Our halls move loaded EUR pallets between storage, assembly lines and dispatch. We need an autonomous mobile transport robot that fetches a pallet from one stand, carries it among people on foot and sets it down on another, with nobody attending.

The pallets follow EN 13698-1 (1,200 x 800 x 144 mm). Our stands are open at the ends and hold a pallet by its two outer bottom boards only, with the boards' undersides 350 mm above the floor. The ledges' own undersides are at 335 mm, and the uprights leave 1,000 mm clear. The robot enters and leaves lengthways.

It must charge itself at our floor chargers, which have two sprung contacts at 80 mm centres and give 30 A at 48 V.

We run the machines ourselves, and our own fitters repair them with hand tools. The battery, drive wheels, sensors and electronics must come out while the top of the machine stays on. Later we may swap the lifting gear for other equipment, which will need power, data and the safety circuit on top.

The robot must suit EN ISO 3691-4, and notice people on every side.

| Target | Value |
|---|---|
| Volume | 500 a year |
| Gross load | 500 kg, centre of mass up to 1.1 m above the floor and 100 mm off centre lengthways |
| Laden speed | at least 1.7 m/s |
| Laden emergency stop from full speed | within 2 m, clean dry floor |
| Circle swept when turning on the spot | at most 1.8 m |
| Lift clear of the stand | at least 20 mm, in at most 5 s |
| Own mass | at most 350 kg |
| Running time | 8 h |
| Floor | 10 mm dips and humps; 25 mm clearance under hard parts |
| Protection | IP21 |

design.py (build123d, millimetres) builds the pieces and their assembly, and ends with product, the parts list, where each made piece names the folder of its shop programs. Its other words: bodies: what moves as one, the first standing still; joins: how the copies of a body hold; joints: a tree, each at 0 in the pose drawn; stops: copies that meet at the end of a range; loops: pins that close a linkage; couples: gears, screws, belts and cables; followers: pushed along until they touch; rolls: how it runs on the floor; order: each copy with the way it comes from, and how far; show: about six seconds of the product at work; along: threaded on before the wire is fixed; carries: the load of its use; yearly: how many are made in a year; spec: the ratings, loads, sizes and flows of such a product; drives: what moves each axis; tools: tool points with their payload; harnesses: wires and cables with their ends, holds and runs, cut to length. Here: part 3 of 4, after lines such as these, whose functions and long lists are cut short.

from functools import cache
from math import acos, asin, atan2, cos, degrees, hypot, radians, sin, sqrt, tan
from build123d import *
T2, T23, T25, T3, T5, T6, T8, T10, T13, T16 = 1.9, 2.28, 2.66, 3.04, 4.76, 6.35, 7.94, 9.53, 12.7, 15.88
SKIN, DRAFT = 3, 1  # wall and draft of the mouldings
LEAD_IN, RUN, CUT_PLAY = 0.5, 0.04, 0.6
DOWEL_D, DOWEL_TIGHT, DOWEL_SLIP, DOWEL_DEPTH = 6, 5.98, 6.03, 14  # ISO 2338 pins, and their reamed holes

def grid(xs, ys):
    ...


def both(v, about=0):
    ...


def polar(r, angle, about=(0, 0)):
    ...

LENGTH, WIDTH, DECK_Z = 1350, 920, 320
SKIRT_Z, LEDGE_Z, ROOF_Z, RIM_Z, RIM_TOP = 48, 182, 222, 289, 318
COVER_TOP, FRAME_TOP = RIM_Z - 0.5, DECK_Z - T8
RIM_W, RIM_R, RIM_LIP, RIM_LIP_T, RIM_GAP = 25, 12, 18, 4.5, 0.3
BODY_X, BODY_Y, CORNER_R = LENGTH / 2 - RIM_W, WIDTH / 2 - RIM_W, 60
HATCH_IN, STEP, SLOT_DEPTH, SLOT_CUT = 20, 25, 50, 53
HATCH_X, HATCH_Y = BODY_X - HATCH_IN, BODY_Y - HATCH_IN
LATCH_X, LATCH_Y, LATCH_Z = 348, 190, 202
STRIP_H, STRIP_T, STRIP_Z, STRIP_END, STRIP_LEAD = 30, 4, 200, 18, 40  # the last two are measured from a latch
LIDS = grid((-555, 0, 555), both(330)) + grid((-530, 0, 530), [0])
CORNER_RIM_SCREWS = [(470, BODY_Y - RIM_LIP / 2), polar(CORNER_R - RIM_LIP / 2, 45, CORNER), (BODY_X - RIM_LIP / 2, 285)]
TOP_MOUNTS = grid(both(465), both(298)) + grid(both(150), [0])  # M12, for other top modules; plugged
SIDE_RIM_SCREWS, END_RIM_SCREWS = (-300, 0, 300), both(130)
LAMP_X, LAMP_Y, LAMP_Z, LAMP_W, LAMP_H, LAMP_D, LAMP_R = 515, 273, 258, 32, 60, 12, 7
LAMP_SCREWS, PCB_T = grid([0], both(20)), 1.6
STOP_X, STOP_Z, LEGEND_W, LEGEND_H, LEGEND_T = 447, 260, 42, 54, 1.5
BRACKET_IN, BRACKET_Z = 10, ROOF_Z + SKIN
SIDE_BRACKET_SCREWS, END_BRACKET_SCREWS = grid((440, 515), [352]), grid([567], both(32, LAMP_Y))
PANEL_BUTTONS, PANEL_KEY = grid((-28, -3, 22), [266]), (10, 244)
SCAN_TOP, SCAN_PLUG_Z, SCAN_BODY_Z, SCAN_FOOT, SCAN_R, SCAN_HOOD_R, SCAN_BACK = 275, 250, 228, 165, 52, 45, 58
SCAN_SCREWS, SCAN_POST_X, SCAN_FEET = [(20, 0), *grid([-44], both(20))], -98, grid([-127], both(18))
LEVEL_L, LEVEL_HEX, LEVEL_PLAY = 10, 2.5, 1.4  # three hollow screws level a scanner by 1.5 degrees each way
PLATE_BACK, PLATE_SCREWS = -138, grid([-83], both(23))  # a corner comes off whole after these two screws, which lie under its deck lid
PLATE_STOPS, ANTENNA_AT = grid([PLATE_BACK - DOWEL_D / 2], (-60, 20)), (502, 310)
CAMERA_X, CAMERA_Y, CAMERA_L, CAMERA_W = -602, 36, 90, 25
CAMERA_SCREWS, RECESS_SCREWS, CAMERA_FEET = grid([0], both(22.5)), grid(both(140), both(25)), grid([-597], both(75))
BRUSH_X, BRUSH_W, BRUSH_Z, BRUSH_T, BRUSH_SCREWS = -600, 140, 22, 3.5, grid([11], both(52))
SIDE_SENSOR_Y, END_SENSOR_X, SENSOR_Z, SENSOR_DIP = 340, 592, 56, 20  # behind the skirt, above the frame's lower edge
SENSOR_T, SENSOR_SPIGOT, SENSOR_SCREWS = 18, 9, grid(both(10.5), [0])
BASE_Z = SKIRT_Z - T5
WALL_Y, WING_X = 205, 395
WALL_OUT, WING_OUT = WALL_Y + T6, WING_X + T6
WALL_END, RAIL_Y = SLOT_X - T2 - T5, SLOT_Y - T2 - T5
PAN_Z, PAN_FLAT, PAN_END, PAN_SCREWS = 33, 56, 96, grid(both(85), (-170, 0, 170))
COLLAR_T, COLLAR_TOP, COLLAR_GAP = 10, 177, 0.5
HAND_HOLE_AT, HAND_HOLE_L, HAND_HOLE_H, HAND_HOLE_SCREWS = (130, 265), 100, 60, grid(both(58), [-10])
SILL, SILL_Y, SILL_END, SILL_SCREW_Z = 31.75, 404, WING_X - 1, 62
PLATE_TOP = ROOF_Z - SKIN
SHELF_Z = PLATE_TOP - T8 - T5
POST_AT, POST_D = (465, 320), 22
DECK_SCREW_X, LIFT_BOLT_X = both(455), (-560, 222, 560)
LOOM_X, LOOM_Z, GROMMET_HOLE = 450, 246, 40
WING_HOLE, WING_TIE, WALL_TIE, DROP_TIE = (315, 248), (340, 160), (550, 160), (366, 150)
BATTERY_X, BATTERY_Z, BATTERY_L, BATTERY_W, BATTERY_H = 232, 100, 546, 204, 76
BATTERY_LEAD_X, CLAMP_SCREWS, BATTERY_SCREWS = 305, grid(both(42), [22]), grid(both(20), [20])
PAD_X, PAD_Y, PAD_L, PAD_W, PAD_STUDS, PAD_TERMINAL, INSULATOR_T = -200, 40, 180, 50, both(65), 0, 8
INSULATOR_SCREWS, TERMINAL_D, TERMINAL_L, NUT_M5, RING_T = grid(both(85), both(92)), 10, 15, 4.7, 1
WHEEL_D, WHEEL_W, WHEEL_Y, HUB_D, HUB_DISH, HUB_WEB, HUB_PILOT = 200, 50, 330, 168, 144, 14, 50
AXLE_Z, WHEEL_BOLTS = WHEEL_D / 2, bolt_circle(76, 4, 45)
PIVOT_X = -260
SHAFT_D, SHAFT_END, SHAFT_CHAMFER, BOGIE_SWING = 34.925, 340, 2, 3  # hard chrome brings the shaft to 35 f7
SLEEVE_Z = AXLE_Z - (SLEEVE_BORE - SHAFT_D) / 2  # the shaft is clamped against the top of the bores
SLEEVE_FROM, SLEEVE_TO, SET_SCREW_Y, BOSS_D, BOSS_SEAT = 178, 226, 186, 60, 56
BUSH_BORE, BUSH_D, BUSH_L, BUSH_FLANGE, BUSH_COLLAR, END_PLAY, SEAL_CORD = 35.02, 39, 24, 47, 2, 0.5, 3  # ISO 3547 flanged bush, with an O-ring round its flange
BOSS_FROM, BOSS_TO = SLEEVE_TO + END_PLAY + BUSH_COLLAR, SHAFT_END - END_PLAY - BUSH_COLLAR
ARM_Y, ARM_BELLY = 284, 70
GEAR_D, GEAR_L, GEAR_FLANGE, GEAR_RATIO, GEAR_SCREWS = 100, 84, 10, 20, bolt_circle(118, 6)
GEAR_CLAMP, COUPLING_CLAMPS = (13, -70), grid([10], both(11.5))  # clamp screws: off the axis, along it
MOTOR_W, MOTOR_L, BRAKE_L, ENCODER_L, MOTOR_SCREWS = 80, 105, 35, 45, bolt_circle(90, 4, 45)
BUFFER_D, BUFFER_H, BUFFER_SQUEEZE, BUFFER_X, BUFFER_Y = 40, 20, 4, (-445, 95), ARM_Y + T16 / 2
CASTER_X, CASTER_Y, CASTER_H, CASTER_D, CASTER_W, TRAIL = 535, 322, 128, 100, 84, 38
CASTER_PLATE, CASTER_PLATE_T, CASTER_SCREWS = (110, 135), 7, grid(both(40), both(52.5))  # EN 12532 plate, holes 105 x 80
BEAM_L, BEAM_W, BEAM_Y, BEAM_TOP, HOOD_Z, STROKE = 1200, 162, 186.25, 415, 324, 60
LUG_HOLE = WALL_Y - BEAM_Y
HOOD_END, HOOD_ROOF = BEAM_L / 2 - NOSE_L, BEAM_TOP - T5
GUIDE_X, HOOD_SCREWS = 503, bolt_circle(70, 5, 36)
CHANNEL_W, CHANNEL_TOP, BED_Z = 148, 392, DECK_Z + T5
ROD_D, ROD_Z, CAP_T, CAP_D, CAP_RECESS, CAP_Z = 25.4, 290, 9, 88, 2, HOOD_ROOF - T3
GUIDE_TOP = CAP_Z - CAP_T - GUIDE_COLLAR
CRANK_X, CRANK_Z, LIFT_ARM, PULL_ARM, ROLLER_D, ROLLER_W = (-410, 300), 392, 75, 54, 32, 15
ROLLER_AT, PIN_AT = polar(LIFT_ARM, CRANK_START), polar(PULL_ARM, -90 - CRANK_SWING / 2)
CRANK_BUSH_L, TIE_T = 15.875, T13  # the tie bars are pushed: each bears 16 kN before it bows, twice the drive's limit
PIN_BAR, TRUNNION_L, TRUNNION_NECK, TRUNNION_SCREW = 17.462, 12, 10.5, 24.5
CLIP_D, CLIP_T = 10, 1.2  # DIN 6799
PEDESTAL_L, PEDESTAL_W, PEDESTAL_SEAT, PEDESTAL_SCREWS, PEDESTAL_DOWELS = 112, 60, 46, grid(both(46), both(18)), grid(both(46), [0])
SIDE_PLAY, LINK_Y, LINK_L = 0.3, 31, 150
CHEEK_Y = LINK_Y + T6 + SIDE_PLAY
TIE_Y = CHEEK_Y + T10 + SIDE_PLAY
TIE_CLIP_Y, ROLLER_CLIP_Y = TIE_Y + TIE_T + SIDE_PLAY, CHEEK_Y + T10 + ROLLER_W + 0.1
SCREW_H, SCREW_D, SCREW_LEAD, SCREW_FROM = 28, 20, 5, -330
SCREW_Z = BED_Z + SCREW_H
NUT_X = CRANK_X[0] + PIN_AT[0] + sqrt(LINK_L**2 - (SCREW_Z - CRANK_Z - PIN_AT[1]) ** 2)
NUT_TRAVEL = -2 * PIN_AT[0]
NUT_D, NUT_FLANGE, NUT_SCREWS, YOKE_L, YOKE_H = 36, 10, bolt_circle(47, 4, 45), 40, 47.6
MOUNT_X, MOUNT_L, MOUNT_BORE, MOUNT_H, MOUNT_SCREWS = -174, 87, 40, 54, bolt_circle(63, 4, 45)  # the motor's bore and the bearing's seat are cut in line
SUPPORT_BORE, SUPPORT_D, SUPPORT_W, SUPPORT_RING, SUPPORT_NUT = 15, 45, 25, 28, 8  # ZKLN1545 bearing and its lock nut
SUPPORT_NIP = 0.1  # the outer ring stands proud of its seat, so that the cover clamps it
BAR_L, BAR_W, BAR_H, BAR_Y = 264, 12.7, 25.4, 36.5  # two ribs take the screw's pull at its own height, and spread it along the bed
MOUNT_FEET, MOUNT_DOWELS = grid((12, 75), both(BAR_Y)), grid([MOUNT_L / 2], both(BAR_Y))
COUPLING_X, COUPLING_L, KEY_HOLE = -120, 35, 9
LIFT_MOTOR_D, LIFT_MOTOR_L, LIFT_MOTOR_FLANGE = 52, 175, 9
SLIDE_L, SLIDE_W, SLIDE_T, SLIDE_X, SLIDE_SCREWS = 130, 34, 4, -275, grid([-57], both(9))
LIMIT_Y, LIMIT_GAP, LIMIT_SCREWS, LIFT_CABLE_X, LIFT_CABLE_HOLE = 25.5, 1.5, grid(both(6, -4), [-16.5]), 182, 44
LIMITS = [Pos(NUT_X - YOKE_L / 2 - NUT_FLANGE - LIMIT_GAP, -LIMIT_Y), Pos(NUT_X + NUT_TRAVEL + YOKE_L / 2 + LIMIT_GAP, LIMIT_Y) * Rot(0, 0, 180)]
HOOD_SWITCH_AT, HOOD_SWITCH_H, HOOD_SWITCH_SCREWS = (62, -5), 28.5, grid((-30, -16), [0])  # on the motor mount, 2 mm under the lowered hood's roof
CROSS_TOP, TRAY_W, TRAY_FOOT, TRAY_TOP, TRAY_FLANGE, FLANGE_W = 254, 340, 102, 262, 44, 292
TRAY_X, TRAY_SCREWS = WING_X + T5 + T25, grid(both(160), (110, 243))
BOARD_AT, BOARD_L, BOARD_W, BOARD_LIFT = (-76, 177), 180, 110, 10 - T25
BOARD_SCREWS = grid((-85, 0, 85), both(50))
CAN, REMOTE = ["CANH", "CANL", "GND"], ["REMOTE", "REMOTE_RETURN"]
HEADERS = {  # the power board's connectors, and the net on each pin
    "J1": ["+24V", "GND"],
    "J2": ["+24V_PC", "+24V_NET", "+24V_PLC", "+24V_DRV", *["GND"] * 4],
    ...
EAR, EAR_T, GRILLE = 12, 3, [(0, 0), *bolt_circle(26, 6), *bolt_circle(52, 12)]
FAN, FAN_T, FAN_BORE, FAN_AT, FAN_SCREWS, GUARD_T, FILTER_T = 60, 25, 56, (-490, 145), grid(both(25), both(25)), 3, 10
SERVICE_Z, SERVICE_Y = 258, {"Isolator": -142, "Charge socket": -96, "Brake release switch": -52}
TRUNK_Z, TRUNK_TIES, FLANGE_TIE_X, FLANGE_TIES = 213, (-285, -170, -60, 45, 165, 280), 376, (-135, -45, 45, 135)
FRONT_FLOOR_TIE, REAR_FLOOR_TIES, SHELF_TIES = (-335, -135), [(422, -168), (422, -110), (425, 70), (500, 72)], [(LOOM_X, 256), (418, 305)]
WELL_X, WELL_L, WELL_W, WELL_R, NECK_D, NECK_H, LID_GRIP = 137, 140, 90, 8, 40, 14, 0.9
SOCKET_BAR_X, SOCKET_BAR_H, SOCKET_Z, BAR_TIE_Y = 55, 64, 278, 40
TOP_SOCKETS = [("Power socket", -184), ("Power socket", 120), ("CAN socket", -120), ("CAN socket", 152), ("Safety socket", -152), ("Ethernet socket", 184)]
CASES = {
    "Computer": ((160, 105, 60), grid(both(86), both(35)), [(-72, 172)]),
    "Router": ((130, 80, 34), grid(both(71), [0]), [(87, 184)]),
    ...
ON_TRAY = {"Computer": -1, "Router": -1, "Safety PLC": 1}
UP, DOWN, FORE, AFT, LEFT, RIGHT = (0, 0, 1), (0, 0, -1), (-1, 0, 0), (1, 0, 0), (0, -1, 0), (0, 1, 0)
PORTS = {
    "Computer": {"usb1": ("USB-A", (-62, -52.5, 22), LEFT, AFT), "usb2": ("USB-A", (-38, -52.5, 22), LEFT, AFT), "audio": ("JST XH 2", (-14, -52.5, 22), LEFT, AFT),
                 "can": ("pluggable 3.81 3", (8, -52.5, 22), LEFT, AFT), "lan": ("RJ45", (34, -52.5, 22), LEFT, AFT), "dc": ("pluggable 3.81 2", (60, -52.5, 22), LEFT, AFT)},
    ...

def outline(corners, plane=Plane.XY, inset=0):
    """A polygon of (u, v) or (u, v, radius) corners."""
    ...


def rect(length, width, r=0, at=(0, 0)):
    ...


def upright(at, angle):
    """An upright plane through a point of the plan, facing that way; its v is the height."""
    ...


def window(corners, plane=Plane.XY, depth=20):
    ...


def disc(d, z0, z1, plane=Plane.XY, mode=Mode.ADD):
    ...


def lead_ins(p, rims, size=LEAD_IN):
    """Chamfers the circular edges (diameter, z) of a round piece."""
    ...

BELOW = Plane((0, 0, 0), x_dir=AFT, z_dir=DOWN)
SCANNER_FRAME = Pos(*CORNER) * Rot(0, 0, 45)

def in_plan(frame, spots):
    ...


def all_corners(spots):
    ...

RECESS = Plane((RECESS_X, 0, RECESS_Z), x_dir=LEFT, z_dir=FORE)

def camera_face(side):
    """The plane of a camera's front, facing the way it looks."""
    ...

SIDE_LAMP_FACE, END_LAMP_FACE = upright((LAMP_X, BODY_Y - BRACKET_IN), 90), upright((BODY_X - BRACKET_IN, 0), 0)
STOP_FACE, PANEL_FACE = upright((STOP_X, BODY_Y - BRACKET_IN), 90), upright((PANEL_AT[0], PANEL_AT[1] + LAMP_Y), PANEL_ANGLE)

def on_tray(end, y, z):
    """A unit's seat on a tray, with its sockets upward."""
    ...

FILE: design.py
def dowel(length):
    with BuildPart() as p:
        disc(DOWEL_D, 0, length)
        lead_ins(p, grid([DOWEL_D], (0, length)), 0.6)
    return p.part


def make_tapping_screw():
    with BuildPart() as p:
        revolve(outline([(0, -9.5), (0.3, -9.5), (1.45, -7.2), (1.45, 0), (2.75, 0), (2.75, 1.4), (1.8, 2.4), (0, 2.4)], Plane.XZ), Axis.Z)
    return p.part


def make_clip():
    with BuildPart() as p:
        disc(2 * CLIP_D, 0, CLIP_T)
        Hole(CLIP_D / 2)
        window(rect(CLIP_D, 8.6, 0, (CLIP_D / 2 + 1, 0)))
    return p.part


# ======== Where each copy stands, and when it is fitted
# Screws in metal that have no lock nut are set with medium threadlocker
PLACES, BODIES, JOINS, JOINTS, STOPS, LOOPS, FOLLOWERS, COUPLES, DRIVES, WHEELS, ORDER = {}, {"chassis": []}, [], [], [], [], [], [], [], [], []
SIDES = {-1: "left", 1: "right"}
CORNERS = {(-1, -1): "front left", (1, 1): "rear right", (-1, 1): "front right", (1, -1): "rear left"}


def facing(at, z=UP, x=None):
    return Plane(at, x_dir=x or (RIGHT if abs(Vector(z).X) > 0.99 else AFT), z_dir=z).location


def spread(frame, spots, z=0):
    return [frame * Pos(u, v, z) for u, v in spots]


def way(place, local=UP):
    return [round(v, 5) for v in (place * Pos(local)).position - place.position]


def point(place, local=(0, 0, 0)):
    return [round(v, 3) for v in (place * Pos(local)).position]


def copy(piece, place, body="chassis"):
    PLACES.setdefault(piece, []).append(place)
    BODIES.setdefault(body, []).append(name := f"{piece}-{len(PLACES[piece])}")
    return name


def fit(steps, piece, places, comes=None, travel=40, body="chassis", **joins):
    """Fits copies from the way given, or along their own z; weld=, press= and the like name what they are joined to."""
    names = []
    for place in places if isinstance(places, list) else [places]:
        names.append(copy(piece, place, body))
        source = list(comes or way(place))
        if len(names) > 1 and steps[-1]["from"] == source:
            steps[-1]["put"].append(names[-1])
        else:
            steps.append({"put": names[-1:], "from": source, "travel": travel})
        JOINS.extend([names[-1], other, kind] for kind, others in joins.items() for other in (others if isinstance(others, list) else [others]))
    return names if isinstance(places, list) else names[0]


def fit_unit(steps, names, comes=UP, travel=60):
    steps.append({"put": names, "from": list(comes), "travel": travel})


def fit_group(steps, name, built, comes=UP, travel=200):
    steps += [{"group": name, "steps": built}, {"put": ["@" + name], "from": list(comes), "travel": travel}]


def clinch(steps, size, places, sheet):
    fit(steps, f"Clinch nut M{size}", places, travel=8, press=sheet)


def joint(name, on, at, axis, kind="hinge", **more):
    JOINTS.append({"name": name, "type": kind, "on": on, "moves": name, "at": list(at), "axis": list(axis), **more})
    return name


def wing_at(end, side):
    return f"{'Rear' if end > 0 else 'Front'} wing-{1 + (side > 0)}"


def weld_rail(piece, at, latch, plates):
    s = []
    bar = fit(s, piece, at, weld=list(plates.values()))
    clinch(s, 6, [at * facing((x, 0, LATCH_Z), LEFT) for x in both(latch)], bar)
    fit_group(ORDER, bar.lower(), s, way(at, RIGHT), 60)


def weld_frame():
    """MIG fillet welds in a jig, whose mandrel holds the finished pivot sleeves in line and at their distance; the frame is powder coated as one."""
    s = ORDER
    walls = {-1: fit(s, "Main wall", Pos(0, -WALL_Y - T6 / 2))}
    between = [fit(s, piece, place, RIGHT, weld=walls[-1]) for piece, place in (
        ("Front floor", Pos(0, 0, BASE_Z)), ("Rear floor", Pos(0, 0, BASE_Z)), ("Cross member", Rot(0, 0, 180)), ("Cross member", Pos()), ("Socket bar", Pos(SOCKET_BAR_X, 0)))]
    walls[1] = fit(s, "Main wall", Pos(0, WALL_Y + T6 / 2), RIGHT, weld=between)
    shelf = fit(s, "Battery tray", Pos(BATTERY_X, 0, BATTERY_Z), LEFT, 560, weld=list(walls.values()))
    clinch(s, 5, [facing((BATTERY_X + x, -BATTERY_L / 2 - y, BATTERY_Z - T25), DOWN) for x, y in CLAMP_SCREWS], shelf)
    for side, wall in walls.items():
        out, turn = (0, side, 0), Rot(0, 0, 90 - 90 * side)
        fit(s, "Pivot sleeve", facing((PIVOT_X, side * WALL_OUT, SLEEVE_Z), out, DOWN), travel=60, weld=wall)
        fit(s, "Buffer lug", Pos(BUFFER_X[1], side * WALL_OUT, SHELF_Z) * turn, out, weld=wall)
        for piece, xs in (("Deck lug", DECK_SCREW_X), ("Lift lug", LIFT_BOLT_X)):
            fit(s, piece, [Pos(x, side * WALL_Y, FRAME_TOP) * turn for x in xs], weld=wall)
        wings = {end: fit(s, piece, Pos(end * (WING_X + T6 / 2), 0) * turn, out, 120, weld=wall) for end, piece in ((-1, "Front wing"), (1, "Rear wing"))}
        fit(s, "Rear caster seat", facing((CASTER_X, side * CASTER_Y, CASTER_H + T13 / 2), (0, 0, side)), out, 220, weld=[wall, wings[1]])
        for end, wing_copy in wings.items():
            shelf = fit(s, "Corner shelf", facing((0, 0, SHELF_Z + T5 / 2), (0, 0, end * side), (end, 0, 0)), UP, 120, weld=[wall, wing_copy])
            fit(s, "Deck post", Pos(end * POST_AT[0], side * POST_AT[1], SHELF_Z + T5), travel=120, weld=shelf)
            fit(s, "Dowel 6x10", [Pos(end * x, side * y, SHELF_Z) for x, y in in_plan(SCANNER_FRAME, PLATE_STOPS)], press=shelf)
            fit(s, "Sill lug", facing((end * WING_X, side * (SILL_Y - SILL), SILL_SCREW_Z), out, (0, 0, end * side)), weld=wing_copy)
        fit(s, "Notch plate", [Pos(x, side * WALL_OUT) * turn for x in both(GUIDE_X)], out, weld=wall)
        weld_rail("Side rail", turn * Pos(0, RAIL_Y), LATCH_X, wings)
    for end, piece in ((-1, "End rail"), (1, "Rear rail")):
        weld_rail(piece, Rot(0, 0, -90 * end) * Pos(0, WALL_END), LATCH_Y, walls)
    fit(s, "Finger baffle", Pos(), AFT, 60, weld="Rear rail-1")


def fit_caster(steps, end, side, on):
    name, at = CORNERS[end, side], Pos(end * CASTER_X, side * CASTER_Y)
    hub = at * facing((TRAIL, 0, CASTER_D / 2), RIGHT)
    swivel = joint(f"{name} swivel", on, point(at, (0, 0, CASTER_H - 12)), UP)
    axle = joint(f"{name} caster", swivel, point(hub), RIGHT)
    parts = [copy("Caster plate", at, on), copy("Caster fork", at, swivel), copy("Caster wheels", hub, axle)]
    WHEELS.append([axle, parts[2]])
    fit_unit(steps, parts, DOWN, 140)
    fit(steps, "Cap screw M10x20", spread(at * BELOW.location, CASTER_SCREWS, CASTER_PLATE_T - CASTER_H), body=on)


def fit_bogie(side):
    s, name, out, inward = [], SIDES[side], (0, side, 0), (0, -side, 0)
    pivot, axle = facing((PIVOT_X, side * ARM_Y, AXLE_Z), out), facing((0, side * ARM_Y, AXLE_Z), out)
    motor, hub = axle * Pos(0, 0, -GEAR_L), axle * Pos(0, 0, WHEEL_Y - ARM_Y)
    bogie = joint(f"{name} bogie", "chassis", point(pivot), RIGHT, range=[-BOGIE_SWING, BOGIE_SWING])  # it follows bumps and dips of the floor
    wheel, rotor = joint(f"{name} wheel", bogie, point(axle), RIGHT), joint(f"{name} rotor", bogie, point(motor), RIGHT)
    arm = fit(s, "Bogie arm", facing((PIVOT_X, side * BUFFER_Y + T16 / 2, AXLE_Z), LEFT), body=bogie)
    boss = fit(s, "Bogie boss", pivot, inward, 80, bogie, weld=arm)
    fit(s, "Front caster seat", Pos(-CASTER_X, side * CASTER_Y, CASTER_H), DOWN, 120, bogie, weld=arm)
    for face in (pivot * Pos(0, 0, BOSS_TO - ARM_Y), pivot * facing((0, 0, BOSS_FROM - ARM_Y), DOWN)):
        fit(s, "Bogie bush", face, body=bogie, press=boss)
        fit(s, "Pivot seal", face * Pos(0, 0, (BUSH_COLLAR + END_PLAY) / 2), body=bogie)
    gear = [copy("Gearbox", axle, bogie), copy("Gearbox output", axle, wheel), copy("Gearbox input", axle, rotor)]
    fit_unit(s, gear, inward, 120)
    fit(s, "Cap screw M8x25", spread(axle * BELOW.location, GEAR_SCREWS, GEAR_FLANGE), body=bogie)
    fit(s, "Drive collar", facing((0, side * (WALL_Y - COLLAR_GAP), AXLE_Z), inward, (side, 0, 0)), body=bogie, glue=gear[0])
    unit = [copy("Drive motor", motor, bogie), copy("Drive rotor", motor, rotor),
            *[copy(piece, motor * Pos(0, 0, -MOTOR_L - BRAKE_L), bogie) for piece in ("Drive brake", "Drive encoder")]]
    fit_unit(s, unit, inward)
    fit(s, "Cap screw M4x12", axle * facing((GEAR_CLAMP[0], 4, GEAR_CLAMP[1]), RIGHT), travel=70, body=rotor)
    JOINS.append([gear[2], unit[1], "clamp"])
    fit(s, "Cap screw M6x20", spread(motor * BELOW.location, MOTOR_SCREWS, 10), body=bogie)
    tyre = []
    rim = fit(tyre, "Wheel hub", hub, body=wheel)
    WHEELS.append([wheel, fit(tyre, "Wheel tread", hub, travel=60, body=wheel, overmould=rim)])
    fit_group(s, f"{name} drive wheel", tyre, out, 80)
    fit(s, "Hex bolt M10x25", spread(hub, WHEEL_BOLTS, HUB_WEB / 2), body=wheel)
    fit_caster(s, -1, side, bogie)
    buffers = fit(ORDER, "Buffer", [facing((x, side * BUFFER_Y, SHELF_Z), DOWN) for x in BUFFER_X])
    STOPS.extend({"joint": bogie, "at": at, "between": [arm, stop]} for at, stop in zip(both(BOGIE_SWING), (buffers[1], wing_at(-1, side))))
    fit_group(ORDER, f"{name} bogie unit", s, DOWN, 200)
    COUPLES.append({"follows": rotor, "drive": wheel, "ratio": GEAR_RATIO, "between": [gear[2], gear[1]], "unit": True})
    DRIVES.append({"joint": wheel, "by": unit[:2], "rated": 36, "peak": 81, "speed": 1140, "brake": True})  # 1.9 N m x 20 x 0.95; 190 rpm give 2 m/s

def fit_underside():
    s, shaft, (ahead, rise) = ORDER, facing((PIVOT_X, 0, AXLE_Z), RIGHT), polar(1, -SENSOR_DIP)
    for end, side in CORNERS:
        for seat in (facing((end * WING_OUT, side * SIDE_SENSOR_Y, SENSOR_Z), (end, 0, 0), (0, side * ahead, rise)),
                     facing((end * END_SENSOR_X, side * WALL_OUT, SENSOR_Z), (0, side, 0), (end * ahead, 0, rise))):
            fit(s, "Proximity sensor", seat, travel=30)
            fit(s, "Cap screw M3x25", spread(seat, SENSOR_SCREWS, SENSOR_T), travel=30)
    for side in SIDES:
        fit_bogie(side)
    fit(s, "Pivot shaft", shaft, travel=780)
    for side in SIDES:
        end, out = facing((PIVOT_X, side * SHAFT_END, AXLE_Z), (0, side, 0)), (0, side, 0)
        fit(s, "Pivot washer", end, travel=80)
        fit(s, "Hex bolt M12x25", end * Pos(0, 0, T6))
        fit(s, "Set screw M8x10", facing((PIVOT_X, side * SET_SCREW_Y, AXLE_Z - SHAFT_D / 2 - 10), DOWN))  # it pushes the shaft the way the load does
        fit_caster(s, 1, side, "chassis")
        fit(s, "Sill", Rot(0, 0, 90 - 90 * side) * Pos(0, SILL_Y - SILL, BASE_Z), out, 60)
        fit(s, "Cap screw M8x16", [facing((x, side * (SILL_Y - SILL + T5), SILL_SCREW_Z), out) for x in both(WING_X - LUG_HOLE)])
    fit(s, "Belly pan", Pos(), DOWN)
    fit(s, "Button screw M4x8", spread(facing((0, 0, BASE_Z), DOWN), PAN_SCREWS, T2))
    fit(s, "Brush", Pos(BRUSH_X, 0, BASE_Z), DOWN)
    fit(s, "Button screw M4x8", spread(facing((BRUSH_X, 0, BASE_Z), DOWN), BRUSH_SCREWS, BRUSH_T))


def fit_panel_device(steps, piece, face, nut, sheet, proud=0):
    fit(steps, piece, face * Pos(0, 0, proud), travel=50)
    fit(steps, nut, face * facing((0, 0, -sheet), DOWN), travel=38)


def fit_by_path(steps, piece, places, path, body="chassis"):
    steps.append({"put": [copy(piece, place, body) for place in places], "path": path})


def fit_tray(end, piece, name):
    s = []
    sheet = fit(s, piece, Pos())
    if end > 0:
        board = on_tray(end, *BOARD_AT).offset(BOARD_LIFT).location
        fit(s, "Standoff M3x10", spread(board, BOARD_SCREWS, -10), FORE, press=sheet)
    seats = {unit: on_tray(end, *CASES[unit][2][0]).location for unit, where in ON_TRAY.items() if where == end}
    clinch(s, 4, [seat * facing((*spot, -T25), DOWN) for unit, seat in seats.items() for spot in CASES[unit][1]], sheet)
    for unit, seat in seats.items():
        fit(s, unit, seat)
        fit(s, "Button screw M4x10", spread(seat, CASES[unit][1], EAR_T))
    if end > 0:
        fit(s, "Power board", board)
        fit(s, "Cap screw M3x6", spread(board, BOARD_SCREWS, PCB_T))
    ORDER.extend([{"group": name, "steps": s}, {"put": ["@" + name], "path": [[7 * end, 0, 0], [0, 0, 220]]}])
    fit_by_path(ORDER, "Button screw M5x12", [on_tray(end, *spot).location for spot in TRAY_SCREWS], [[36 * end, 0, 0], [0, 0, 220]])


def fit_electrics():
    for unit, (_, screws, places) in CASES.items():
        for x, y in places if unit not in ON_TRAY else ():
            seat, path = Pos(x, y, SKIRT_Z), [[0, 0, 75], [0, 0, 200] if abs(x) < WING_X else [x / 2, 0, 0]]
            fit_by_path(ORDER, unit, [seat], path)
            fit_by_path(ORDER, "Button screw M4x8", spread(seat, screws, EAR_T), path)
    for piece, y in SERVICE_Y.items():
        fit_panel_device(ORDER, piece, facing((WALL_END + T5, y, SERVICE_Z), AFT), "Ring nut M22", T5)
    for piece, y in TOP_SOCKETS:
        fit_panel_device(ORDER, piece, facing((SOCKET_BAR_X, y, SOCKET_Z), AFT), "Ring nut M22", T5)
    for side in SIDES:
        inside, outside = (facing((FAN_AT[0], side * y, FAN_AT[1]), (0, sense * side, 0), UP) for y, sense in ((WALL_Y, -1), (WALL_OUT, 1)))
        for piece, z in (("Fan filter", 0), ("Fan", FILTER_T), ("Fan guard", FILTER_T + FAN_T)):
            fit(ORDER, piece, inside * Pos(0, 0, z))
        fit(ORDER, "Cap screw M4x45", spread(inside, FAN_SCREWS[::3], FILTER_T + FAN_T + GUARD_T), travel=50)
        fit(ORDER, "Fan guard", outside, travel=20)
        fit(ORDER, "Button screw M4x8", spread(outside, FAN_SCREWS[::3], GUARD_T), travel=20)
    fit_tray(-1, "Front tray", "control tray")
    fit_tray(1, "Rear tray", "power tray")
    fit(ORDER, "Battery", Pos(BATTERY_X, 0, BATTERY_Z), LEFT, 700)
    stop, clamp = (Pos(BATTERY_X, 0, BATTERY_Z) * Rot(0, 0, angle) * Pos(0, BATTERY_L / 2) for angle in (0, 180))
    fit(ORDER, "Battery clamp", clamp, LEFT, 140)
    fit(ORDER, "Button screw M5x12", spread(clamp, CLAMP_SCREWS, T25) + [end * facing((x, T25, z), RIGHT) for end in (clamp, stop) for x, z in BATTERY_SCREWS], travel=20)
    for x, side in [*grid(both(LOOM_X), SIDES), (BATTERY_LEAD_X + 10, -1)]:
        fit(ORDER, "Wall grommet", facing((x, side * (WALL_Y + T6 / 2), LOOM_Z), (0, side, 0)), travel=20, snap=f"Main wall-{1 + (side > 0)}")
    fit(ORDER, "Blind grommet", facing((BATTERY_LEAD_X + 10, WALL_Y + T6 / 2, LOOM_Z), RIGHT), travel=20, snap="Main wall-2")
    for end, side in CORNERS:
        fit(ORDER, "Wall grommet", facing((end * (WING_X + T6 / 2), side * WING_HOLE[0], WING_HOLE[1]), (-end, 0, 0)), travel=20, snap=wing_at(end, side))


def fit_contacts():
    pads, under = [], Pos(PAD_X, 0, BASE_Z)
    studs, terminals, face = grid(PAD_STUDS, both(PAD_Y)), grid([PAD_TERMINAL], both(PAD_Y)), under * facing((0, 0, -INSULATOR_T - T5), DOWN)
    fit(pads, "Pad insulator", under)
    fit(pads, "Charging pad", spread(under, grid([0], both(PAD_Y)), -INSULATOR_T - T5), DOWN)
    fit(pads, "Countersunk screw M5x20", spread(face, studs))
    fit(pads, "Lock nut M5", spread(under, studs))
    # The charge goes from the copper through a brass spacer to the ring; the screw clamps only metal
    fit(pads, "Countersunk screw M5x30", spread(face, terminals))
    for piece, z in (("Terminal spacer", 0), ("Lock nut M5", TERMINAL_L + RING_T)):
        fit(pads, piece, spread(under, terminals, z - INSULATOR_T))
    fit_group(ORDER, "charging contacts", pads, DOWN, 70)
    fit(ORDER, "Button screw M5x16", spread(under * BELOW.location, INSULATOR_SCREWS, INSULATOR_T))


def fit_cameras():
    s, housing = [], RECESS.location
    clinch(s, 4, [housing * facing((*spot, -T25), DOWN) for spot in RECESS_SCREWS], fit(s, "Camera bracket", Pos()))
    for side in SIDES:
        back = camera_face(side).offset(-CAMERA_W).location
        fit(s, "Camera", back)
        fit(s, "Cap screw M3x6", spread(back * BELOW.location, CAMERA_SCREWS, T25), travel=12)
    fit_group(ORDER, "cameras", s, FORE, 100)
    fit(ORDER, "Button screw M5x12", spread(Pos(), CAMERA_FEET, SKIRT_Z + T25))
    fit(ORDER, "Camera housing", housing, travel=80)
    fit(ORDER, "Button screw M4x10", spread(housing, RECESS_SCREWS, SKIN))


def fit_lamp(steps, face):
    seat = face * Pos(0, LAMP_Z)
    fit(steps, "Lamp board", seat)
    fit(steps, "Lamp lens", seat)
    fit(steps, "Tapping screw", spread(seat * BELOW.location, LAMP_SCREWS, T23))


def fit_corner(end, side):
    """Each corner is built on its plate, and slides in under the rim as one."""
    name, turn, scanner, panel = CORNERS[end, side], Rot(0, 0, 90 - 90 * end), end == side, (end, side) == (1, -1)
    module, here = [], lambda spots: [(end * x, side * y) for x, y in spots]
    fit(module, "Corner plate", facing((0, 0, PLATE_TOP - T8 / 2), (0, 0, end * side), (end, 0, 0)))
    fit(module, "Lower scanner cover" if scanner else "Lower plain cover", turn, UP, 200)
    fit(module, "Upper scanner cover" if scanner else "Upper panel cover" if panel else "Upper plain cover", turn, UP)
    s = []
    fit(s, "Side bracket A" if scanner else "Side bracket B", turn)
    fit_lamp(s, upright((end * LAMP_X, side * (BODY_Y - BRACKET_IN)), 90 * side).location)
    stop = upright((end * STOP_X, side * (BODY_Y - BRACKET_IN)), 90 * side).location * Pos(0, STOP_Z)
    fit(s, "Legend plate", stop)
    fit_panel_device(s, "Stop button", stop, "Ring nut M22", T23, LEGEND_T)
    fit_group(module, f"{name} side lamp", s)
    s, at = [], Pos(0, side * LAMP_Y) * turn
    fit(s, "Panel bracket" if panel else "End bracket", at)
    fit_lamp(s, at * END_LAMP_FACE.location)
    for piece, spot in zip(("Halt button", "Resume button", "Power button", "Key switch"), [*PANEL_BUTTONS, PANEL_KEY]) if panel else ():
        fit_panel_device(s, piece, at * PANEL_FACE.location * Pos(*spot), "Ring nut M16", T23)
    fit_group(module, f"{name} end lamp", s)
    fit(module, "Button screw M5x14", spread(Pos(), here(SIDE_BRACKET_SCREWS + END_BRACKET_SCREWS), BRACKET_Z + T23))
    if scanner:
        s, at = [], turn * SCANNER_FRAME
        fit(s, "Scanner bracket", at)
        fit(s, "Levelling screw", spread(at, SCAN_SCREWS, SCAN_TOP + LEVEL_L - LEVEL_HEX))
        fit(s, "Scanner", at, DOWN, 100)
        fit(s, "Button screw M4x16", spread(at, SCAN_SCREWS, SCAN_TOP + LEVEL_L))
        fit_group(module, f"{name} scanner", s)
        fit(module, "Countersunk screw M6x12", spread(at * BELOW.location, SCAN_FEET, T8 - PLATE_TOP))
    else:
        fit(module, "Antenna", Pos(*here([ANTENNA_AT])[0], PLATE_TOP))
    fit_group(ORDER, f"{name} corner", module, (end * sqrt(0.5), side * sqrt(0.5), 0), 300)
    for spot, aside in zip(here(in_plan(SCANNER_FRAME, PLATE_SCREWS)), here([(26, 0), (0, 26)])):
        fit_by_path(ORDER, "Cap screw M8x16", [Pos(*spot, PLATE_TOP)], [[0, 0, 30], [*aside, 0], [0, 0, 100]])


def close_hatches():
    for side in SIDES:
        seat = facing((HAND_HOLE_AT[0], side * WALL_OUT, HAND_HOLE_AT[1]), (0, side, 0), (-side, 0, 0))
        fit_by_path(ORDER, "Hand hole cover", [seat], [[0, 115 * side, 0], [0, 0, -45], [0, 160 * side, 0]])
        fit(ORDER, "Button screw M4x8", spread(seat, HAND_HOLE_SCREWS, T2))
    for angle, piece, out, latch in ((180, "Side hatch", HATCH_Y, LATCH_X), (0, "Side hatch", HATCH_Y, LATCH_X), (90, "Front hatch", HATCH_X, LATCH_Y), (-90, "Rear hatch", HATCH_X, LATCH_Y)):
        s, at = [], Rot(0, 0, angle) * Pos(0, out)
        sheet = fit(s, piece, at)
        fit(s, "Side status strip" if latch == LATCH_X else "End status strip", at * Pos(0, -SLOT_DEPTH, STRIP_Z), way(at, RIGHT), 70, glue=sheet)
        fit_group(ORDER, f"hatch {angle % 360}", s, way(at, RIGHT), 120)
        fit(ORDER, "Hatch fastener", [at * facing((x, -SLOT_DEPTH, LATCH_Z), RIGHT) for x in both(latch)], travel=70)


def fit_deck():
    s = []
    deck = fit(s, "Deck", Pos(0, 0, FRAME_TOP))
    screws = all_corners(CORNER_RIM_SCREWS)
    for angle in (0, 180):
        for piece in ("Corner rim A", "Corner rim B"):
            fit(s, piece, Rot(0, 0, angle), DOWN)
        for piece, at, spots in (("Side rim", Rot(0, 0, angle) * Pos(0, BODY_Y - STEP), SIDE_RIM_SCREWS), ("End rim", Rot(0, 0, angle + 90) * Pos(0, BODY_X - STEP), END_RIM_SCREWS)):
            fit(s, piece, at, DOWN)
            screws += in_plan(at, grid(spots, [-RIM_LIP / 2]))
    fit(s, "Button screw M5x12", [facing((x, y, FRAME_TOP - RIM_LIP_T), DOWN) for x, y in screws])
    fit(s, "Set screw M12x8", spread(Pos(), TOP_MOUNTS, DECK_Z))
    fit_group(ORDER, "deck with rim", s, travel=80)
    fit(ORDER, "Countersunk screw M8x20", spread(Pos(), all_corners([POST_AT]) + grid(DECK_SCREW_X, both(BEAM_Y)), DECK_Z))
    fit(ORDER, "Deck lid", spread(Pos(), LIDS, DECK_Z), press=deck)
    fit(ORDER, "Compartment lid", spread(Pos(), grid([WELL_X], both(BEAM_Y)), DECK_Z), press=deck)


def across(frame, x, y, z):
    """A place in a beam whose z runs across it, outward."""
    return frame * facing((x, y, z), RIGHT if y > 0 else LEFT)


def lined(steps, piece, liner, place, length, body, side):
    """Fits a flat link, with a dry bearing pressed into each eye."""
    s = []
    bar = fit(s, piece, place, body=body)
    fit(s, liner, spread(place, grid((0, length), [0])), body=body, press=bar)
    fit_group(steps, bar.lower(), s, (0, side, 0), 60)


def fit_crank(steps, name, at, x, links):
    """A crank is pressed together round its pedestal, and is changed as a unit."""
    s, crank = [], joint(name, "chassis", point(at, (x, 0, CRANK_Z)), LEFT)
    pin_x, pin_z, roller_x, roller_z = x + PIN_AT[0], CRANK_Z + PIN_AT[1], x + ROLLER_AT[0], CRANK_Z + ROLLER_AT[1]
    pull = lambda side: links and lined(s, "Pull link", "Link liner", at * facing((pin_x, side * (LINK_Y + T6 / 2), pin_z), LEFT, (NUT_X - pin_x, 0, SCREW_Z - pin_z)), LINK_L, links, side)
    cheek = lambda side, pins: fit(s, "Crank cheek", at * facing((x, side * (CHEEK_Y + T10 / 2), CRANK_Z), LEFT), (0, side, 0), 60, crank, press=pins)
    pins = [fit(s, "Crank pin", across(at, pin_x, 0, pin_z), body=crank)]
    pull(-1)
    first = cheek(-1, pins)
    pins += [fit(s, piece, place, RIGHT, 140, crank, press=first) for piece, place in (("Crank shaft", across(at, x, 0, CRANK_Z)), ("Roller axle", across(at, roller_x, 0, roller_z)))]
    stand = []
    pedestal = fit(stand, "Crank pedestal", across(at, x, 0, CRANK_Z))
    fit(stand, "Crank bush", [across(at, x, y, CRANK_Z) for y in both(PEDESTAL_W / 2 - LEAD_IN - CRANK_BUSH_L)], press=pedestal)
    fit(s, "Crank spacer", across(at, x, -PEDESTAL_W / 2, CRANK_Z), RIGHT, 140)
    fit_group(s, pedestal.lower(), stand, RIGHT, 140)
    fit(s, "Crank spacer", across(at, x, PEDESTAL_W / 2, CRANK_Z))
    pull(1)
    cheek(1, pins)
    for side, word in SIDES.items():
        place = across(at, roller_x, side * (CHEEK_Y + T10 + ROLLER_W / 2), roller_z)
        fit_unit(s, [copy("Roller race", place, crank), copy("Roller", place, joint(f"{name} {word} roller", crank, point(place), LEFT))], (0, side, 0))
        fit(s, "Clip", across(at, roller_x, side * ROLLER_CLIP_Y, roller_z), FORE, 20, crank)
    fit_group(steps, f"{crank} unit", s, travel=110)
    return crank


def build_actuator(name, at):
    """Screw, thrust bearing, mount and motor make one stiff unit."""
    s, yoke, mount, face = [], at * facing((NUT_X, 0, SCREW_Z), FORE), at * facing((MOUNT_X, 0, SCREW_Z), AFT), at * Pos(MOUNT_X, 0, SCREW_Z)
    nut = joint(f"{name} nut", "chassis", point(yoke), AFT, "slide", range=[0, NUT_TRAVEL])
    screw = joint(f"{name} screw", "chassis", point(face), AFT)
    unit = [copy("Ball screw", at * Pos(0, 0, SCREW_Z), screw), copy("Ball nut", yoke * Pos(0, 0, YOKE_L / 2), nut)]
    fit_unit(s, unit)
    fit(s, "Nut yoke", yoke, AFT, 200, nut)
    fit(s, "Cap screw M6x20", spread(yoke, NUT_SCREWS, YOKE_L / 2 + NUT_FLANGE), body=nut)
    bearing = mount * Pos(0, 0, -SUPPORT_NIP)
    fit(s, "Bearing cover", bearing * BELOW.location, AFT, 80)
    support = [copy("Screw support", bearing), copy("Support rings", bearing, screw)]
    fit_unit(s, support, AFT, 80)
    JOINS.append([support[1], unit[0], "press"])  # the inner rings sit on a k5 journal, against its shoulder
    fit(s, "Support nut", bearing * Pos(0, 0, SUPPORT_W), body=screw)
    coupling = fit(s, "Coupling", at * facing((COUPLING_X, 0, SCREW_Z), AFT), body=screw, clamp=unit[0])
    fit(s, "Motor mount", mount, travel=100)
    fit(s, "Cap screw M5x20", spread(mount * BELOW.location, MOUNT_SCREWS, SUPPORT_NIP + T8), travel=30)
    motor = [copy(piece, face * Pos(MOUNT_L, 0), body) for piece, body in (("Lift motor", "chassis"), ("Lift motor shaft", screw))]
    fit_unit(s, motor, AFT)
    fit(s, "Cap screw M5x20", spread(mount, MOUNT_SCREWS, MOUNT_L + LIFT_MOTOR_FLANGE))
    fit(s, "Cap screw M4x12", [PLACES["Coupling"][-1] * facing((x, 4, z), RIGHT) for x, z in COUPLING_CLAMPS], body=screw)
    JOINS.append([coupling, motor[1], "clamp"])
    COUPLES.append({"follows": screw, "drive": nut, "ratio": -360 / SCREW_LEAD, "between": unit, "unit": True})
    return s, nut, motor


def fit_lift(side):
    s, name, at = [], f"{SIDES[side]} lift", Pos(0, side * BEAM_Y)
    bed = at * Pos(0, 0, BED_Z)
    lift = joint(name, "chassis", point(at, (0, 0, BEAM_TOP)), UP, "slide", range=[0, STROKE])
    ends, guides = [at * Rot(0, 0, angle) for angle in (180, 0)], [at * Rot(0, 0, angle) * Pos(GUIDE_X, 0) for angle in (180, 0)]
    on_guides = lambda z, z_dir=UP: [guide * facing((0, 0, z), z_dir) for guide in guides]
    channel = fit(s, "Lift channel", at)
    housings = fit(s, "Guide housing", on_guides(BED_Z), travel=90, weld=channel)
    bars = fit(s, "Thrust bar", spread(bed, grid([MOUNT_X + BAR_L / 2], both(BAR_Y)), BAR_H / 2), travel=90, weld=channel)
    fit(s, "Channel end", [end * Pos(0, 0, BED_Z) for end in ends], travel=90, weld=channel)
    bushes = [fit(s, "Guide bush", place, travel=60, press=housing) for place, housing in zip(on_guides(GUIDE_TOP), housings)]
    for bar, place in zip(bars, spread(bed * Pos(MOUNT_X, 0), MOUNT_DOWELS, BAR_H - 9)):
        fit(s, "Dowel 6x16", place, press=bar)
    fit(s, "Dowel 6x16", [place for x in CRANK_X for place in spread(at * Pos(x, 0), PEDESTAL_DOWELS, DECK_Z)], press=channel)
    fit(s, "Slide strip", bed * Pos(SLIDE_X, 0), travel=90)
    fit(s, "Limit switch", [bed * place for place in LIMITS], travel=90)
    fit(s, "Button screw M4x8", spread(bed, in_plan(Pos(SLIDE_X, 0), SLIDE_SCREWS) + [spot for place in LIMITS for spot in in_plan(place, LIMIT_SCREWS)], SLIDE_T))

    # The nut pulls the first crank through two links; tie bars push the second. The linkage is joined on a fixture, lowered onto its dowels as one, and screwed down from above
    linkage, links, ties = [], f"{name} links", f"{name} tie bars"
    pins = [(x + PIN_AT[0], 0, CRANK_Z + PIN_AT[1]) for x in CRANK_X]
    built, nut, motor = build_actuator(name, at)
    fit_group(linkage, f"{name} actuator", built, travel=110)
    first = fit_crank(linkage, f"{name} front crank", at, CRANK_X[0], links)
    for y in both(1):
        fit(linkage, "Trunnion", across(at, NUT_X, y * (LINK_Y - SIDE_PLAY), SCREW_Z), body=nut)
        fit(linkage, "Set screw M5x12", at * Pos(NUT_X, y * TRUNNION_SCREW, SCREW_Z + TRUNNION_NECK / 2 + 12), body=nut)
    second = fit_crank(linkage, f"{name} rear crank", at, CRANK_X[1], None)
    for y in both(1):
        lined(linkage, "Tie bar", "Tie liner", at * facing((pins[0][0], y * (TIE_Y + TIE_T / 2), pins[0][2]), LEFT), CRANK_X[1] - CRANK_X[0], ties, y)
    for crank, (x, _, z) in zip((first, second), pins):
        fit(linkage, "Clip", [across(at, x, y, z) for y in both(TIE_CLIP_Y)], FORE, 20, crank)
    fit_group(s, f"{name} linkage", linkage, travel=110)
    fit(s, "Cap screw M6x40", spread(at * Pos(MOUNT_X, 0), MOUNT_FEET, SCREW_Z + MOUNT_H / 2), travel=60)
    seat = at * Pos(MOUNT_X + HOOD_SWITCH_AT[0], HOOD_SWITCH_AT[1], SCREW_Z + MOUNT_H / 2)
    fit(s, "Hood switch", seat, travel=90)
    fit(s, "Button screw M4x10", spread(seat, HOOD_SWITCH_SCREWS, SLIDE_T), travel=60)
    for x in CRANK_X:
        fit(s, "Cap screw M6x50", spread(at * Pos(x, 0), PEDESTAL_SCREWS, BED_Z + PEDESTAL_SEAT), travel=70)
    for body in (links, ties):
        joint(body, first, point(at, pins[0]), LEFT)
    LOOPS.extend([{"between": [links, nut], "at": point(at, (NUT_X, 0, SCREW_Z)), "axis": LEFT}, {"between": [ties, second], "at": point(at, pins[1]), "axis": LEFT}])

    fit(s, "Guide rod", on_guides(ROD_Z), travel=140, body=lift)
    caps = fit(s, "Guide cap", on_guides(CAP_Z), body=lift)
    fit(s, "Countersunk screw M8x20", on_guides(CAP_Z), body=lift)
    washers = fit(s, "Stop washer", on_guides(ROD_Z, DOWN), body=lift)
    fit(s, "Cap screw M8x20", on_guides(ROD_Z - T6, DOWN), body=lift)
    fit_group(ORDER, f"{name} unit", s, travel=80)
    fit(ORDER, "Cap screw M10x25", spread(bed, grid(LIFT_BOLT_X, [0])), travel=120)
    STOPS.extend([{"joint": lift, "at": 0, "between": [caps[0], bushes[0]]}, {"joint": lift, "at": STROKE, "between": [washers[0], housings[0]]}])
    STOPS.extend({"joint": nut, "at": end, "between": [BODIES[first][0], f"Crank pedestal-{2 + side}"]} for end in (0, NUT_TRAVEL))
    # 6 N m on a 5 mm lead pull with 6.8 kN, of which 250 kg on the beam ask 4.2 kN at the foot of the stroke; the drive limits the peak to 7 N m
    DRIVES.append({"joint": nut, "by": motor, "rated": 6800, "peak": 7900, "speed": 15, "brake": True})
    hood = fit(ORDER, "Hood", at, travel=110, body=lift)
    FOLLOWERS.append({"joint": lift, "between": [hood, *[BODIES[f"{crank} left roller"][0] for crank in (first, second)]], "toward": -1})
    for end in ends:
        s = []
        nose = fit(s, "Beam nose", end * Pos(HOOD_END, 0), body=lift)
        fit(s, "Nose spacer", end * Pos(GUIDE_X, 0, CAP_Z), body=lift)
        fit_group(ORDER, nose.lower(), s, way(end, AFT), 160)
    fit(ORDER, "Countersunk screw M5x16", [place for guide in on_guides(BEAM_TOP) for place in spread(guide, HOOD_SCREWS)], body=lift)


weld_frame()
fit_underside()
fit_electrics()
fit_contacts()
for corner in CORNERS:
    fit_corner(*corner)
fit_cameras()
fit_deck()
for beam in SIDES:
    fit_lift(beam)
close_hatches()


# ======== Wiring
# Rails
#   48 V       battery > 80 A fuse > isolator > fuse box; 10 A to the converter; charge comes by contactor 3 (40 A) or the socket (25 A)
#   48 V safe  through contactors 1 and 2 in series: 50 A to the drive controller, 10 A to each top power socket
#              the PLC closes contactor 1, then the precharge relay across contactor 2 (22 ohm, 2.2 A) for half a second, then contactor 2
#              both sides of contactor 2 pass through the fuse box, where each precharge lead has a time-lag 1 A fuse; a shorted bus blows it before the resistor overheats
#   24 V       converter (10 A) > power board, fused: computer 3 A, router 1 A, PLC with scanners, coils and brakes 3 A, drive logic 1 A, lights 2 A, fans 1 A
#              the power button starts the converter, and the board's relay keeps it on; pressed again, the board halts the computer and drops the relay
#   5 V        power board, fused: proximity sensors 1 A; the cameras take theirs from the computer's USB
# Drivers and inputs
#   drive motors: drive controller, motor cables; encoders and Hall sensors: drive controller, encoder cables
#   brakes: fed only by the PLC's two-pole safe output, so that every stop closes them; the PLC reads the brake release, and bars driving while it is on
#   safety encoders: safety PLC, which trips on overspeed and switches the scanners' fields with speed and direction; main loom
#   lift motors, with drive, brake and encoder inside: top power and CAN sockets, own leads; limit and hood switches: the lift motors, own leads
#   the computer halts the robot when a lift motor reports its nut at the lower limit but no hood at the hood switch
#   four stop buttons (two channels, in series), scanners, key, resume button, top safety socket and all three mirror contacts: safety PLC, main loom
#   lamps, status strips, proximity sensors, fans, halt and power button: power board, main loom
#   charge contactor: power board, only while it measures a charger on the pads and the battery, by CAN, allows it
FREE_LENGTHS = {  # of each run, by the end or hold that it leads to
    "Battery lead": {"flange": 330, "tie": 270, "b": 55},
    "Isolator leads": {"b": 180},
    "Charge socket leads": {"b": 180},
    "Bus link": {"b": 97},
    "First contactor link": {"b": 125},
    "Second contactor link": {"b": 96},
    "Safe link": {"b": 124},
    "Pad link": {"b": 91},
    "Charge link": {"b": 125},
    "Precharge leads": {"b": 250},
    "Converter supply": {"b": 310},
    "Board supply": {"b": 265},
    "Remote leads": {"b": 205},
    "Voltage taps": {"b": 80},
    "Power loom": {"floor": 59, "lifts": 69, "rise": 135, "tie1": 125, "tie2": 116, "tie3": 121, "tie4": 106, "bar": 290, "top2": 215, "tie5": 111, "top1": 160,
                   "tie6": 116, "drop": 120, "drive": 135, "pads": 145, "plus": 190, "minus": 280},
    "Motor cable left": {"b": 250},
    "Encoder cable left": {"b": 335},
    "Motor cable right": {"b": 250},
    "Encoder cable right": {"b": 335},
    "Main loom": {"front2": 91, "front3": 91, "front4": 91, "tie1": 145, "inner3": 190, "wall3": 270, "aerial3": 230, "floor3": 135, "strip3": 260, "fan2": 75,
                  "outer3": 65, "end3": 210, "wing3": 220, "flank3": 120, "side3": 175, "stop3": 110, "tie2": 116, "tie3": 111, "encoder1": 410,
                  "encoder2": 340, "tie4": 106, "top2": 175, "tie5": 121, "bar": 290, "top1": 250, "topsafe": 275, "tie6": 116, "rear4": 155, "rear3": 91,
                  "inner2": 175, "wall2": 265, "scanner2": 240, "scanlan2": 345, "floor2": 135, "outer2": 65, "end2": 210, "wing2": 220, "flank2": 120,
                  "strip2": 290, "side2": 175, "stop2": 110, "rear2": 91, "J2": 210, "J3": 160, "release": 235, "bay2": 80, "k3": 75, "precharge": 130,
                  "k1": 110, "k2": 60, "rear1": 91, "J8": 210, "inner4": 175, "wall4": 265, "aerial4": 230, "floor4": 135, "strip4": 260, "outer4": 65,
                  "end4": 210, "wing4": 215, "halt": 240, "resume": 225, "power": 220, "key": 215, "flank4": 120, "bms": 140, "side4": 175, "stop4": 110,
                  "inner1": 180, "wall1": 265, "scanner1": 240, "scanlan1": 258, "floor1": 135, "fan1": 115, "outer1": 65, "end1": 210, "wing1": 220,
                  "flank1": 120, "strip1": 290, "side1": 175, "stop1": 110, "pcaudio": 115, "pccan": 155, "pcdc": 115, "lan5": 125, "drive": 315, "ant1": 150,
                  "dc": 145, "lan1": 115, "lan2": 115, "lan3": 95, "ant2": 110, "speaker": 185, "toplan": 180, "lan": 84, "scan1": 105, "scan2": 135,
                  "speed1": 150, "speed2": 160, "aux": 175, "in": 160, "out": 125, "J5": 180, "J9": 225, "bay1": 320, "J4": 150, "J6": 135, "J7": 195,
                  "J10": 195},
    "Camera cable 1": {"b": 285},
    "Camera cable 2": {"b": 295},
    "Lift supply left": {"b": 185},
    "Lift CAN left": {"b": 220},
    "Limit lead left 1": {"pad1": 34, "pad2": 62, "top": 151, "b": 134},
    "Limit lead left 2": {"top": 136, "b": 134},
    "Lift supply right": {"b": 205},
    "Lift CAN right": {"b": 205},
    "Limit lead right 1": {"pad1": 34, "pad2": 62, "top": 151, "b": 134},
    "Limit lead right 2": {"top": 136, "b": 134},
    "Hood lead left": {"b": 122},
    "Hood lead right": {"b": 122},
    "Patch cable": {"b": 200},
}
HARNESSES = []


def where(name):
    piece, number = name.rsplit("-", 1)
    return PLACES[piece][int(number) - 1]


def port(name, key, unit=None, **more):
    kind, at, out, row, *terminals = PORTS[unit or name.rsplit("-", 1)[0]][key]
    place = where(name)
    return {"on": name, "by": kind, "at": point(place, at), "out": way(place, out), "row": way(place, row), **({"pitch": terminals[1]} if terminals else {}), **more}


def lead(name, at, out):
    return {"on": name, "by": "lead", "at": point(where(name), at), "out": way(where(name), out)}


class Harness:
    def __init__(self, name, after, **ends):
        self.name, self.ends, self.holds, self.runs, self.wires, self.cables = name, ends, {}, [], [], []
        HARNESSES.append({"after": after, **vars(self)})

    def run(self, start, to, spec=None, *points, cover=None):
        """Goes on from start, by the points, to an end or a hold."""
        (self.holds if "along" in spec else self.ends)[to] = spec
        self.runs.append({"via": [start, FREE_LENGTHS.get(self.name, {}).get(to, 0), *points, to], **({"cover": cover} if cover else {})})
        return to

    def pair(self, nets, a, b, size, amps, pins_a=(1, 2), pins_b=(1, 2), colours=("red", "black")):
        self.wires += [[net, f"{a}.{i}", f"{b}.{k}", f"{size} {colour}", amps] for net, i, k, colour in zip(nets, pins_a, pins_b, colours)]

    def cable(self, kind, d, a, b, nets=(), pins_a=(), pins_b=(), amps=0.1, colours=("brown", "white", "blue", "black", "grey", "pink", "green", "yellow")):
        cores = [[net, str(i), str(k), colour, amps] for net, i, k, colour in zip(nets, pins_a or range(1, 9), pins_b or range(1, 9), colours)]
        self.cables.append({"kind": kind, "d": d, "from": a, "to": b, **({"cores": cores} if cores else {"amps": amps})})


def tie(on, at, along):
    return {"tie": on, "at": at, "along": along}


def wall_tie(side, spot, along, r):
    return tie(f"Main wall-{1 + (side > 0)}", (spot[0], side * (WALL_Y - r), spot[1]), along)


def floor_tie(spot, along, r):
    return tie("Rear floor-1" if spot[0] > 0 else "Front floor-1", (*spot, SKIRT_Z + r), along)


def bar_tie(side, r):
    return tie("Socket bar-1", (SOCKET_BAR_X - T5 - r, side * BAR_TIE_Y, SOCKET_Z), RIGHT)


def flange(end, y):
    return f"{'rear' if end > 0 else 'front'}{FLANGE_TIES.index(y) + 1}"


def from_flange(h, start, name, spec, at=None):
    """Leads a branch from a tie on a tray's flange over its edge and down to a plug."""
    (x, y, _), (tie_x, tie_y, _) = at or spec["at"], h.holds[start]["at"]
    crest = ((2 * x + tie_x) / 3, (3 * y + tie_y) / 4, TRAY_TOP + 12 + (abs(x) - TRAY_X) / 4)
    h.run(start, name, {**spec, "keyed": "printed sleeve"}, crest, *[at] * bool(at), cover="sleeve" if at else None)


def link(name, after, a, b, *points):
    """A lead from one unit to the next."""
    h = Harness(name, after, a=a)
    h.run("a", "b", b, *points)
    return h

def wire_power():
    x, trays_in, fuses = BATTERY_LEAD_X, "@power tray", lambda key: port("Fuse box-1", key)
    h = Harness("Battery lead", "Wall grommet-5", a=port("Battery-1", "dc"))
    # It lies ahead of the main fuse, so it is braided, and hangs from the tray's flange clear of the battery tray's edge
    h.run("a", "flange", tie("Rear tray-1", (FLANGE_TIE_X, FLANGE_TIES[0], TRAY_TOP - T25 - 8.5), RIGHT),
          (x, -335, 170), (x + 5, -330, 220), (x + 5, -280, LOOM_Z), (x + 10, -WALL_OUT, LOOM_Z), cover="braid")
    h.run("flange", "tie", floor_tie(REAR_FLOOR_TIES[1], AFT, 8), (374, -88, 210), (370, -98, 130), (375, -110, 80), cover="braid")
    h.run("tie", "b", fuses("battery"))
    h.pair(("BAT+", "0V"), "a", "b", MAIN, 48)
    link("Isolator leads", "Ring nut M22-3", fuses("isolator"), port("Isolator-1", "main")).pair(("BAT_FUSED", "+48V"), "a", "b", MAIN, 48, colours=("red", "red"))
    link("Charge socket leads", "Ring nut M22-3", fuses("socket"), port("Charge socket-1", "main")).pair(("SOCKET+", "0V"), "a", "b", "6 mm2", 20)
    k1, k2, k3 = ({key: port(f"Contactor-{k}", key) for key in ("in", "out")} for k in (1, 2, 3))
    for name, a, b, net, size, amps in (("Bus link", fuses("bus"), k1["in"], "+48V", MAIN, 45), ("First contactor link", k1["out"], fuses("first"), "+48V_K1", MAIN, 45),
                                        ("Second contactor link", fuses("second"), k2["in"], "+48V_K1", MAIN, 45), ("Safe link", k2["out"], fuses("safe"), "+48V_SAFE", MAIN, 45),
                                        ("Pad link", fuses("pads"), k3["in"], "PAD+", HEAVY, 30), ("Charge link", k3["out"], fuses("charge"), "CHARGE+", HEAVY, 30)):
        link(name, trays_in, a, b).pair([net], "a", "b", size, amps)
    link("Precharge leads", trays_in, fuses("precharge"), port("Precharge relay-1", "main"), (555, -45, 142), (558, 70, 138)).pair(("PRECHARGE_IN", "PRECHARGE_OUT"), "a", "b", "1.5 mm2", 2.2, colours=("red", "red"))
    link("Converter supply", trays_in, fuses("light"), port("Converter-1", "in", keyed="coding pins"), (440, -50, 66), (415, 40, 80), (408, 150, 76)).pair(("CONVERTER+", "0V"), "a", "b", "1.5 mm2", 5)
    header = lambda ref: {"board": "Power board-1", "ref": ref}
    link("Board supply", trays_in, port("Converter-1", "out", keyed="coding pins"), header("J1"), (420, 140, 90), (432, 40, 108), (442, 8, 160)).pair(HEADERS["J1"], "a", "b", "AWG16", 7)
    link("Remote leads", trays_in, port("Converter-1", "remote"), header("J12"), (430, 125, 84), (436, 30, 98), (432, -2, 122)).pair(REMOTE, "a", "b", SIGNAL, 0.01, colours=("white", "grey"))
    link("Voltage taps", trays_in, fuses("taps"), header("J11")).pair(HEADERS["J11"], "a", "b", SIGNAL, 0.01, colours=("orange", "red"))

    h = Harness("Power loom", "@charging contacts", heavy=fuses("heavy"))
    h.run("heavy", "floor", floor_tie(REAR_FLOOR_TIES[0], AFT, 10.5))
    h.run("floor", "lifts", fuses("lifts"))
    last = h.run("floor", "rise", wall_tie(-1, DROP_TIE, UP, 10.5), (385, -175, 72))
    for k, x in enumerate(reversed(TRUNK_TIES), 1):
        last = h.run(last, f"tie{k}", wall_tie(-1, (x, TRUNK_Z), AFT, 10.5 if k < 5 else 9), cover="braid")
    h.run(last, "drop", wall_tie(-1, (-DROP_TIE[0], DROP_TIE[1]), UP, 9), cover="braid")
    h.run("drop", "drive", port("Drive controller-1", "dc"))
    h.run("drop", "pads", floor_tie(FRONT_FLOOR_TIE, RIGHT, 7), (-352, -188, 80), cover="braid")
    for name, y, *points in (("plus", -PAD_Y, (-325, -75, 53), (-275, -58, 54)), ("minus", PAD_Y, (-342, -60, 53), (-330, 5, 53), (-275, 22, 54))):
        h.run("pads", name, {"on": f"Terminal spacer-{1 + (y > 0)}", "by": "ring M5", "at": (PAD_X + PAD_TERMINAL, y, BASE_Z - INSULATOR_T + TERMINAL_L), "out": FORE, "row": UP}, *points, cover="braid")
    h.run("tie4", "top1", port("Power socket-1", "inner"), (-100, -186, 248))
    h.run("tie3", "bar", bar_tie(1, 3.5), (5, -160, 215), (40, -70, 228), (45, -10, 258))
    h.run("bar", "top2", port("Power socket-2", "inner"), (20, 72, SOCKET_Z), (-45, 72, SOCKET_Z), (-62, 100, SOCKET_Z))
    h.pair(("DRIVE+", "0V"), "heavy", "drive", MAIN, 37)
    h.wires += [["PAD+", "plus.1", "heavy.3", f"{HEAVY} red", 30], ["0V", "minus.1", "heavy.4", f"{HEAVY} black", 30]]
    for k in (1, 2):
        h.cable("2x1.0 cable", 6.2, "lifts", f"top{k}", (f"LIFT{k}+", "0V"), (2 * k - 1, 2 * k), (1, 3), 4, ("brown", "blue"))

    for k, (side, name) in enumerate(SIDES.items(), 1):  # passing close by the bogie's pivot, the cables need next to no slack
        h = link(f"Motor cable {name}", "Drive controller-1", port("Drive controller-1", f"motor{k}"), port(f"Drive motor-{k}", "power"), (PIVOT_X, side * 118, 66))
        h.cables.append({"kind": "4x4 screened robot cable with brake pair", "d": 12.5, "from": "a", "to": "b",
                         "cores": [[net, str(pin), str(pin), colour, amps] for pin, (net, colour, amps) in enumerate(MOTOR_CORES, 1)]})
        link(f"Encoder cable {name}", "Drive controller-1", port("Drive controller-1", f"encoder{k}"), port(f"Drive encoder-{k}", "signal"),
             (PIVOT_X, side * 50, 134)).cable("8x0.14 screened robot cable", 5.8, "a", "b", ("+5V", "A", "0V", "B", "INDEX", "HALL1", "HALL2", "HALL3"))


def wire_lift(k, side, name):
    at, built = lambda x, y, z: (x, side * BEAM_Y + y, z), f"@{name} lift linkage"
    for word, key, socket, off, cable, nets, pins, amps, colours in (
            ("supply", "dc", "Power socket", -7, ("2x1.0 cable", 6.2), (f"LIFT{k}+", "0V"), (1, 3), 4, ("brown", "blue")),
            ("CAN", "can", "CAN socket", 7, CAN_CABLE, CAN, CAN_PINS, 0.1, CAN_COLOURS)):
        link(f"Lift {word} {name}", built, port(f"Lift motor-{k}", key), port(f"{socket}-{k}", "outer", after=f"@{name} lift unit"),
             at(LIFT_CABLE_X - 8, off, SCREW_Z), at(LIFT_CABLE_X, off, BED_Z), at(LIFT_CABLE_X - 8, off - 6 * side, SOCKET_Z + 12)).cable(*cable, "a", "b", nets, pins, pins, amps, colours)
    for n, s, foot, out, pads in ((1, -1, 9, AFT, (-275, -215)), (2, 1, -17, FORE, ())):  # taped to the bed, then over the motor mount
        h = Harness(f"Limit lead {name} {n}", f"Limit switch-{2 * k}", a=lead(f"Limit switch-{2 * k + n - 2}", (foot, -17, 2), out))
        last = "a"
        for pad, x in enumerate(pads, 1):
            last = h.run(last, f"pad{pad}", {"by": "tape", "on": f"Lift channel-{k}", "at": at(x, s * 42.5, BED_Z + 1.7), "along": AFT})
        h.run(last, "top", {"by": "tape", "on": f"Motor mount-{k}", "at": at(COUPLING_X, s * 22, SCREW_Z + MOUNT_H / 2 + 1.7), "along": AFT, "after": built},
              at(MOUNT_X - 8, s * 38, SCREW_Z - 6), at(MOUNT_X - 2, s * 27, SCREW_Z + 34))
        h.run("top", "b", port(f"Lift motor-{k}", f"limit{n}", keyed="numbered sleeve", after=built))
        h.cable("3x0.14 cable", 3, "a", "b", ("+24V", "LIMIT", "0V"), amps=0.02, colours=("brown", "black", "blue"))  # an M8 plug marks its signal pin 4
    link(f"Hood lead {name}", f"Hood switch-{k}", lead(f"Hood switch-{k}", (6, 0, 8), AFT),
         port(f"Lift motor-{k}", "hood", keyed="numbered sleeve")).cable("3x0.14 cable", 3, "a", "b", ("+24V", "HOOD", "0V"), amps=0.02, colours=("brown", "black", "blue"))
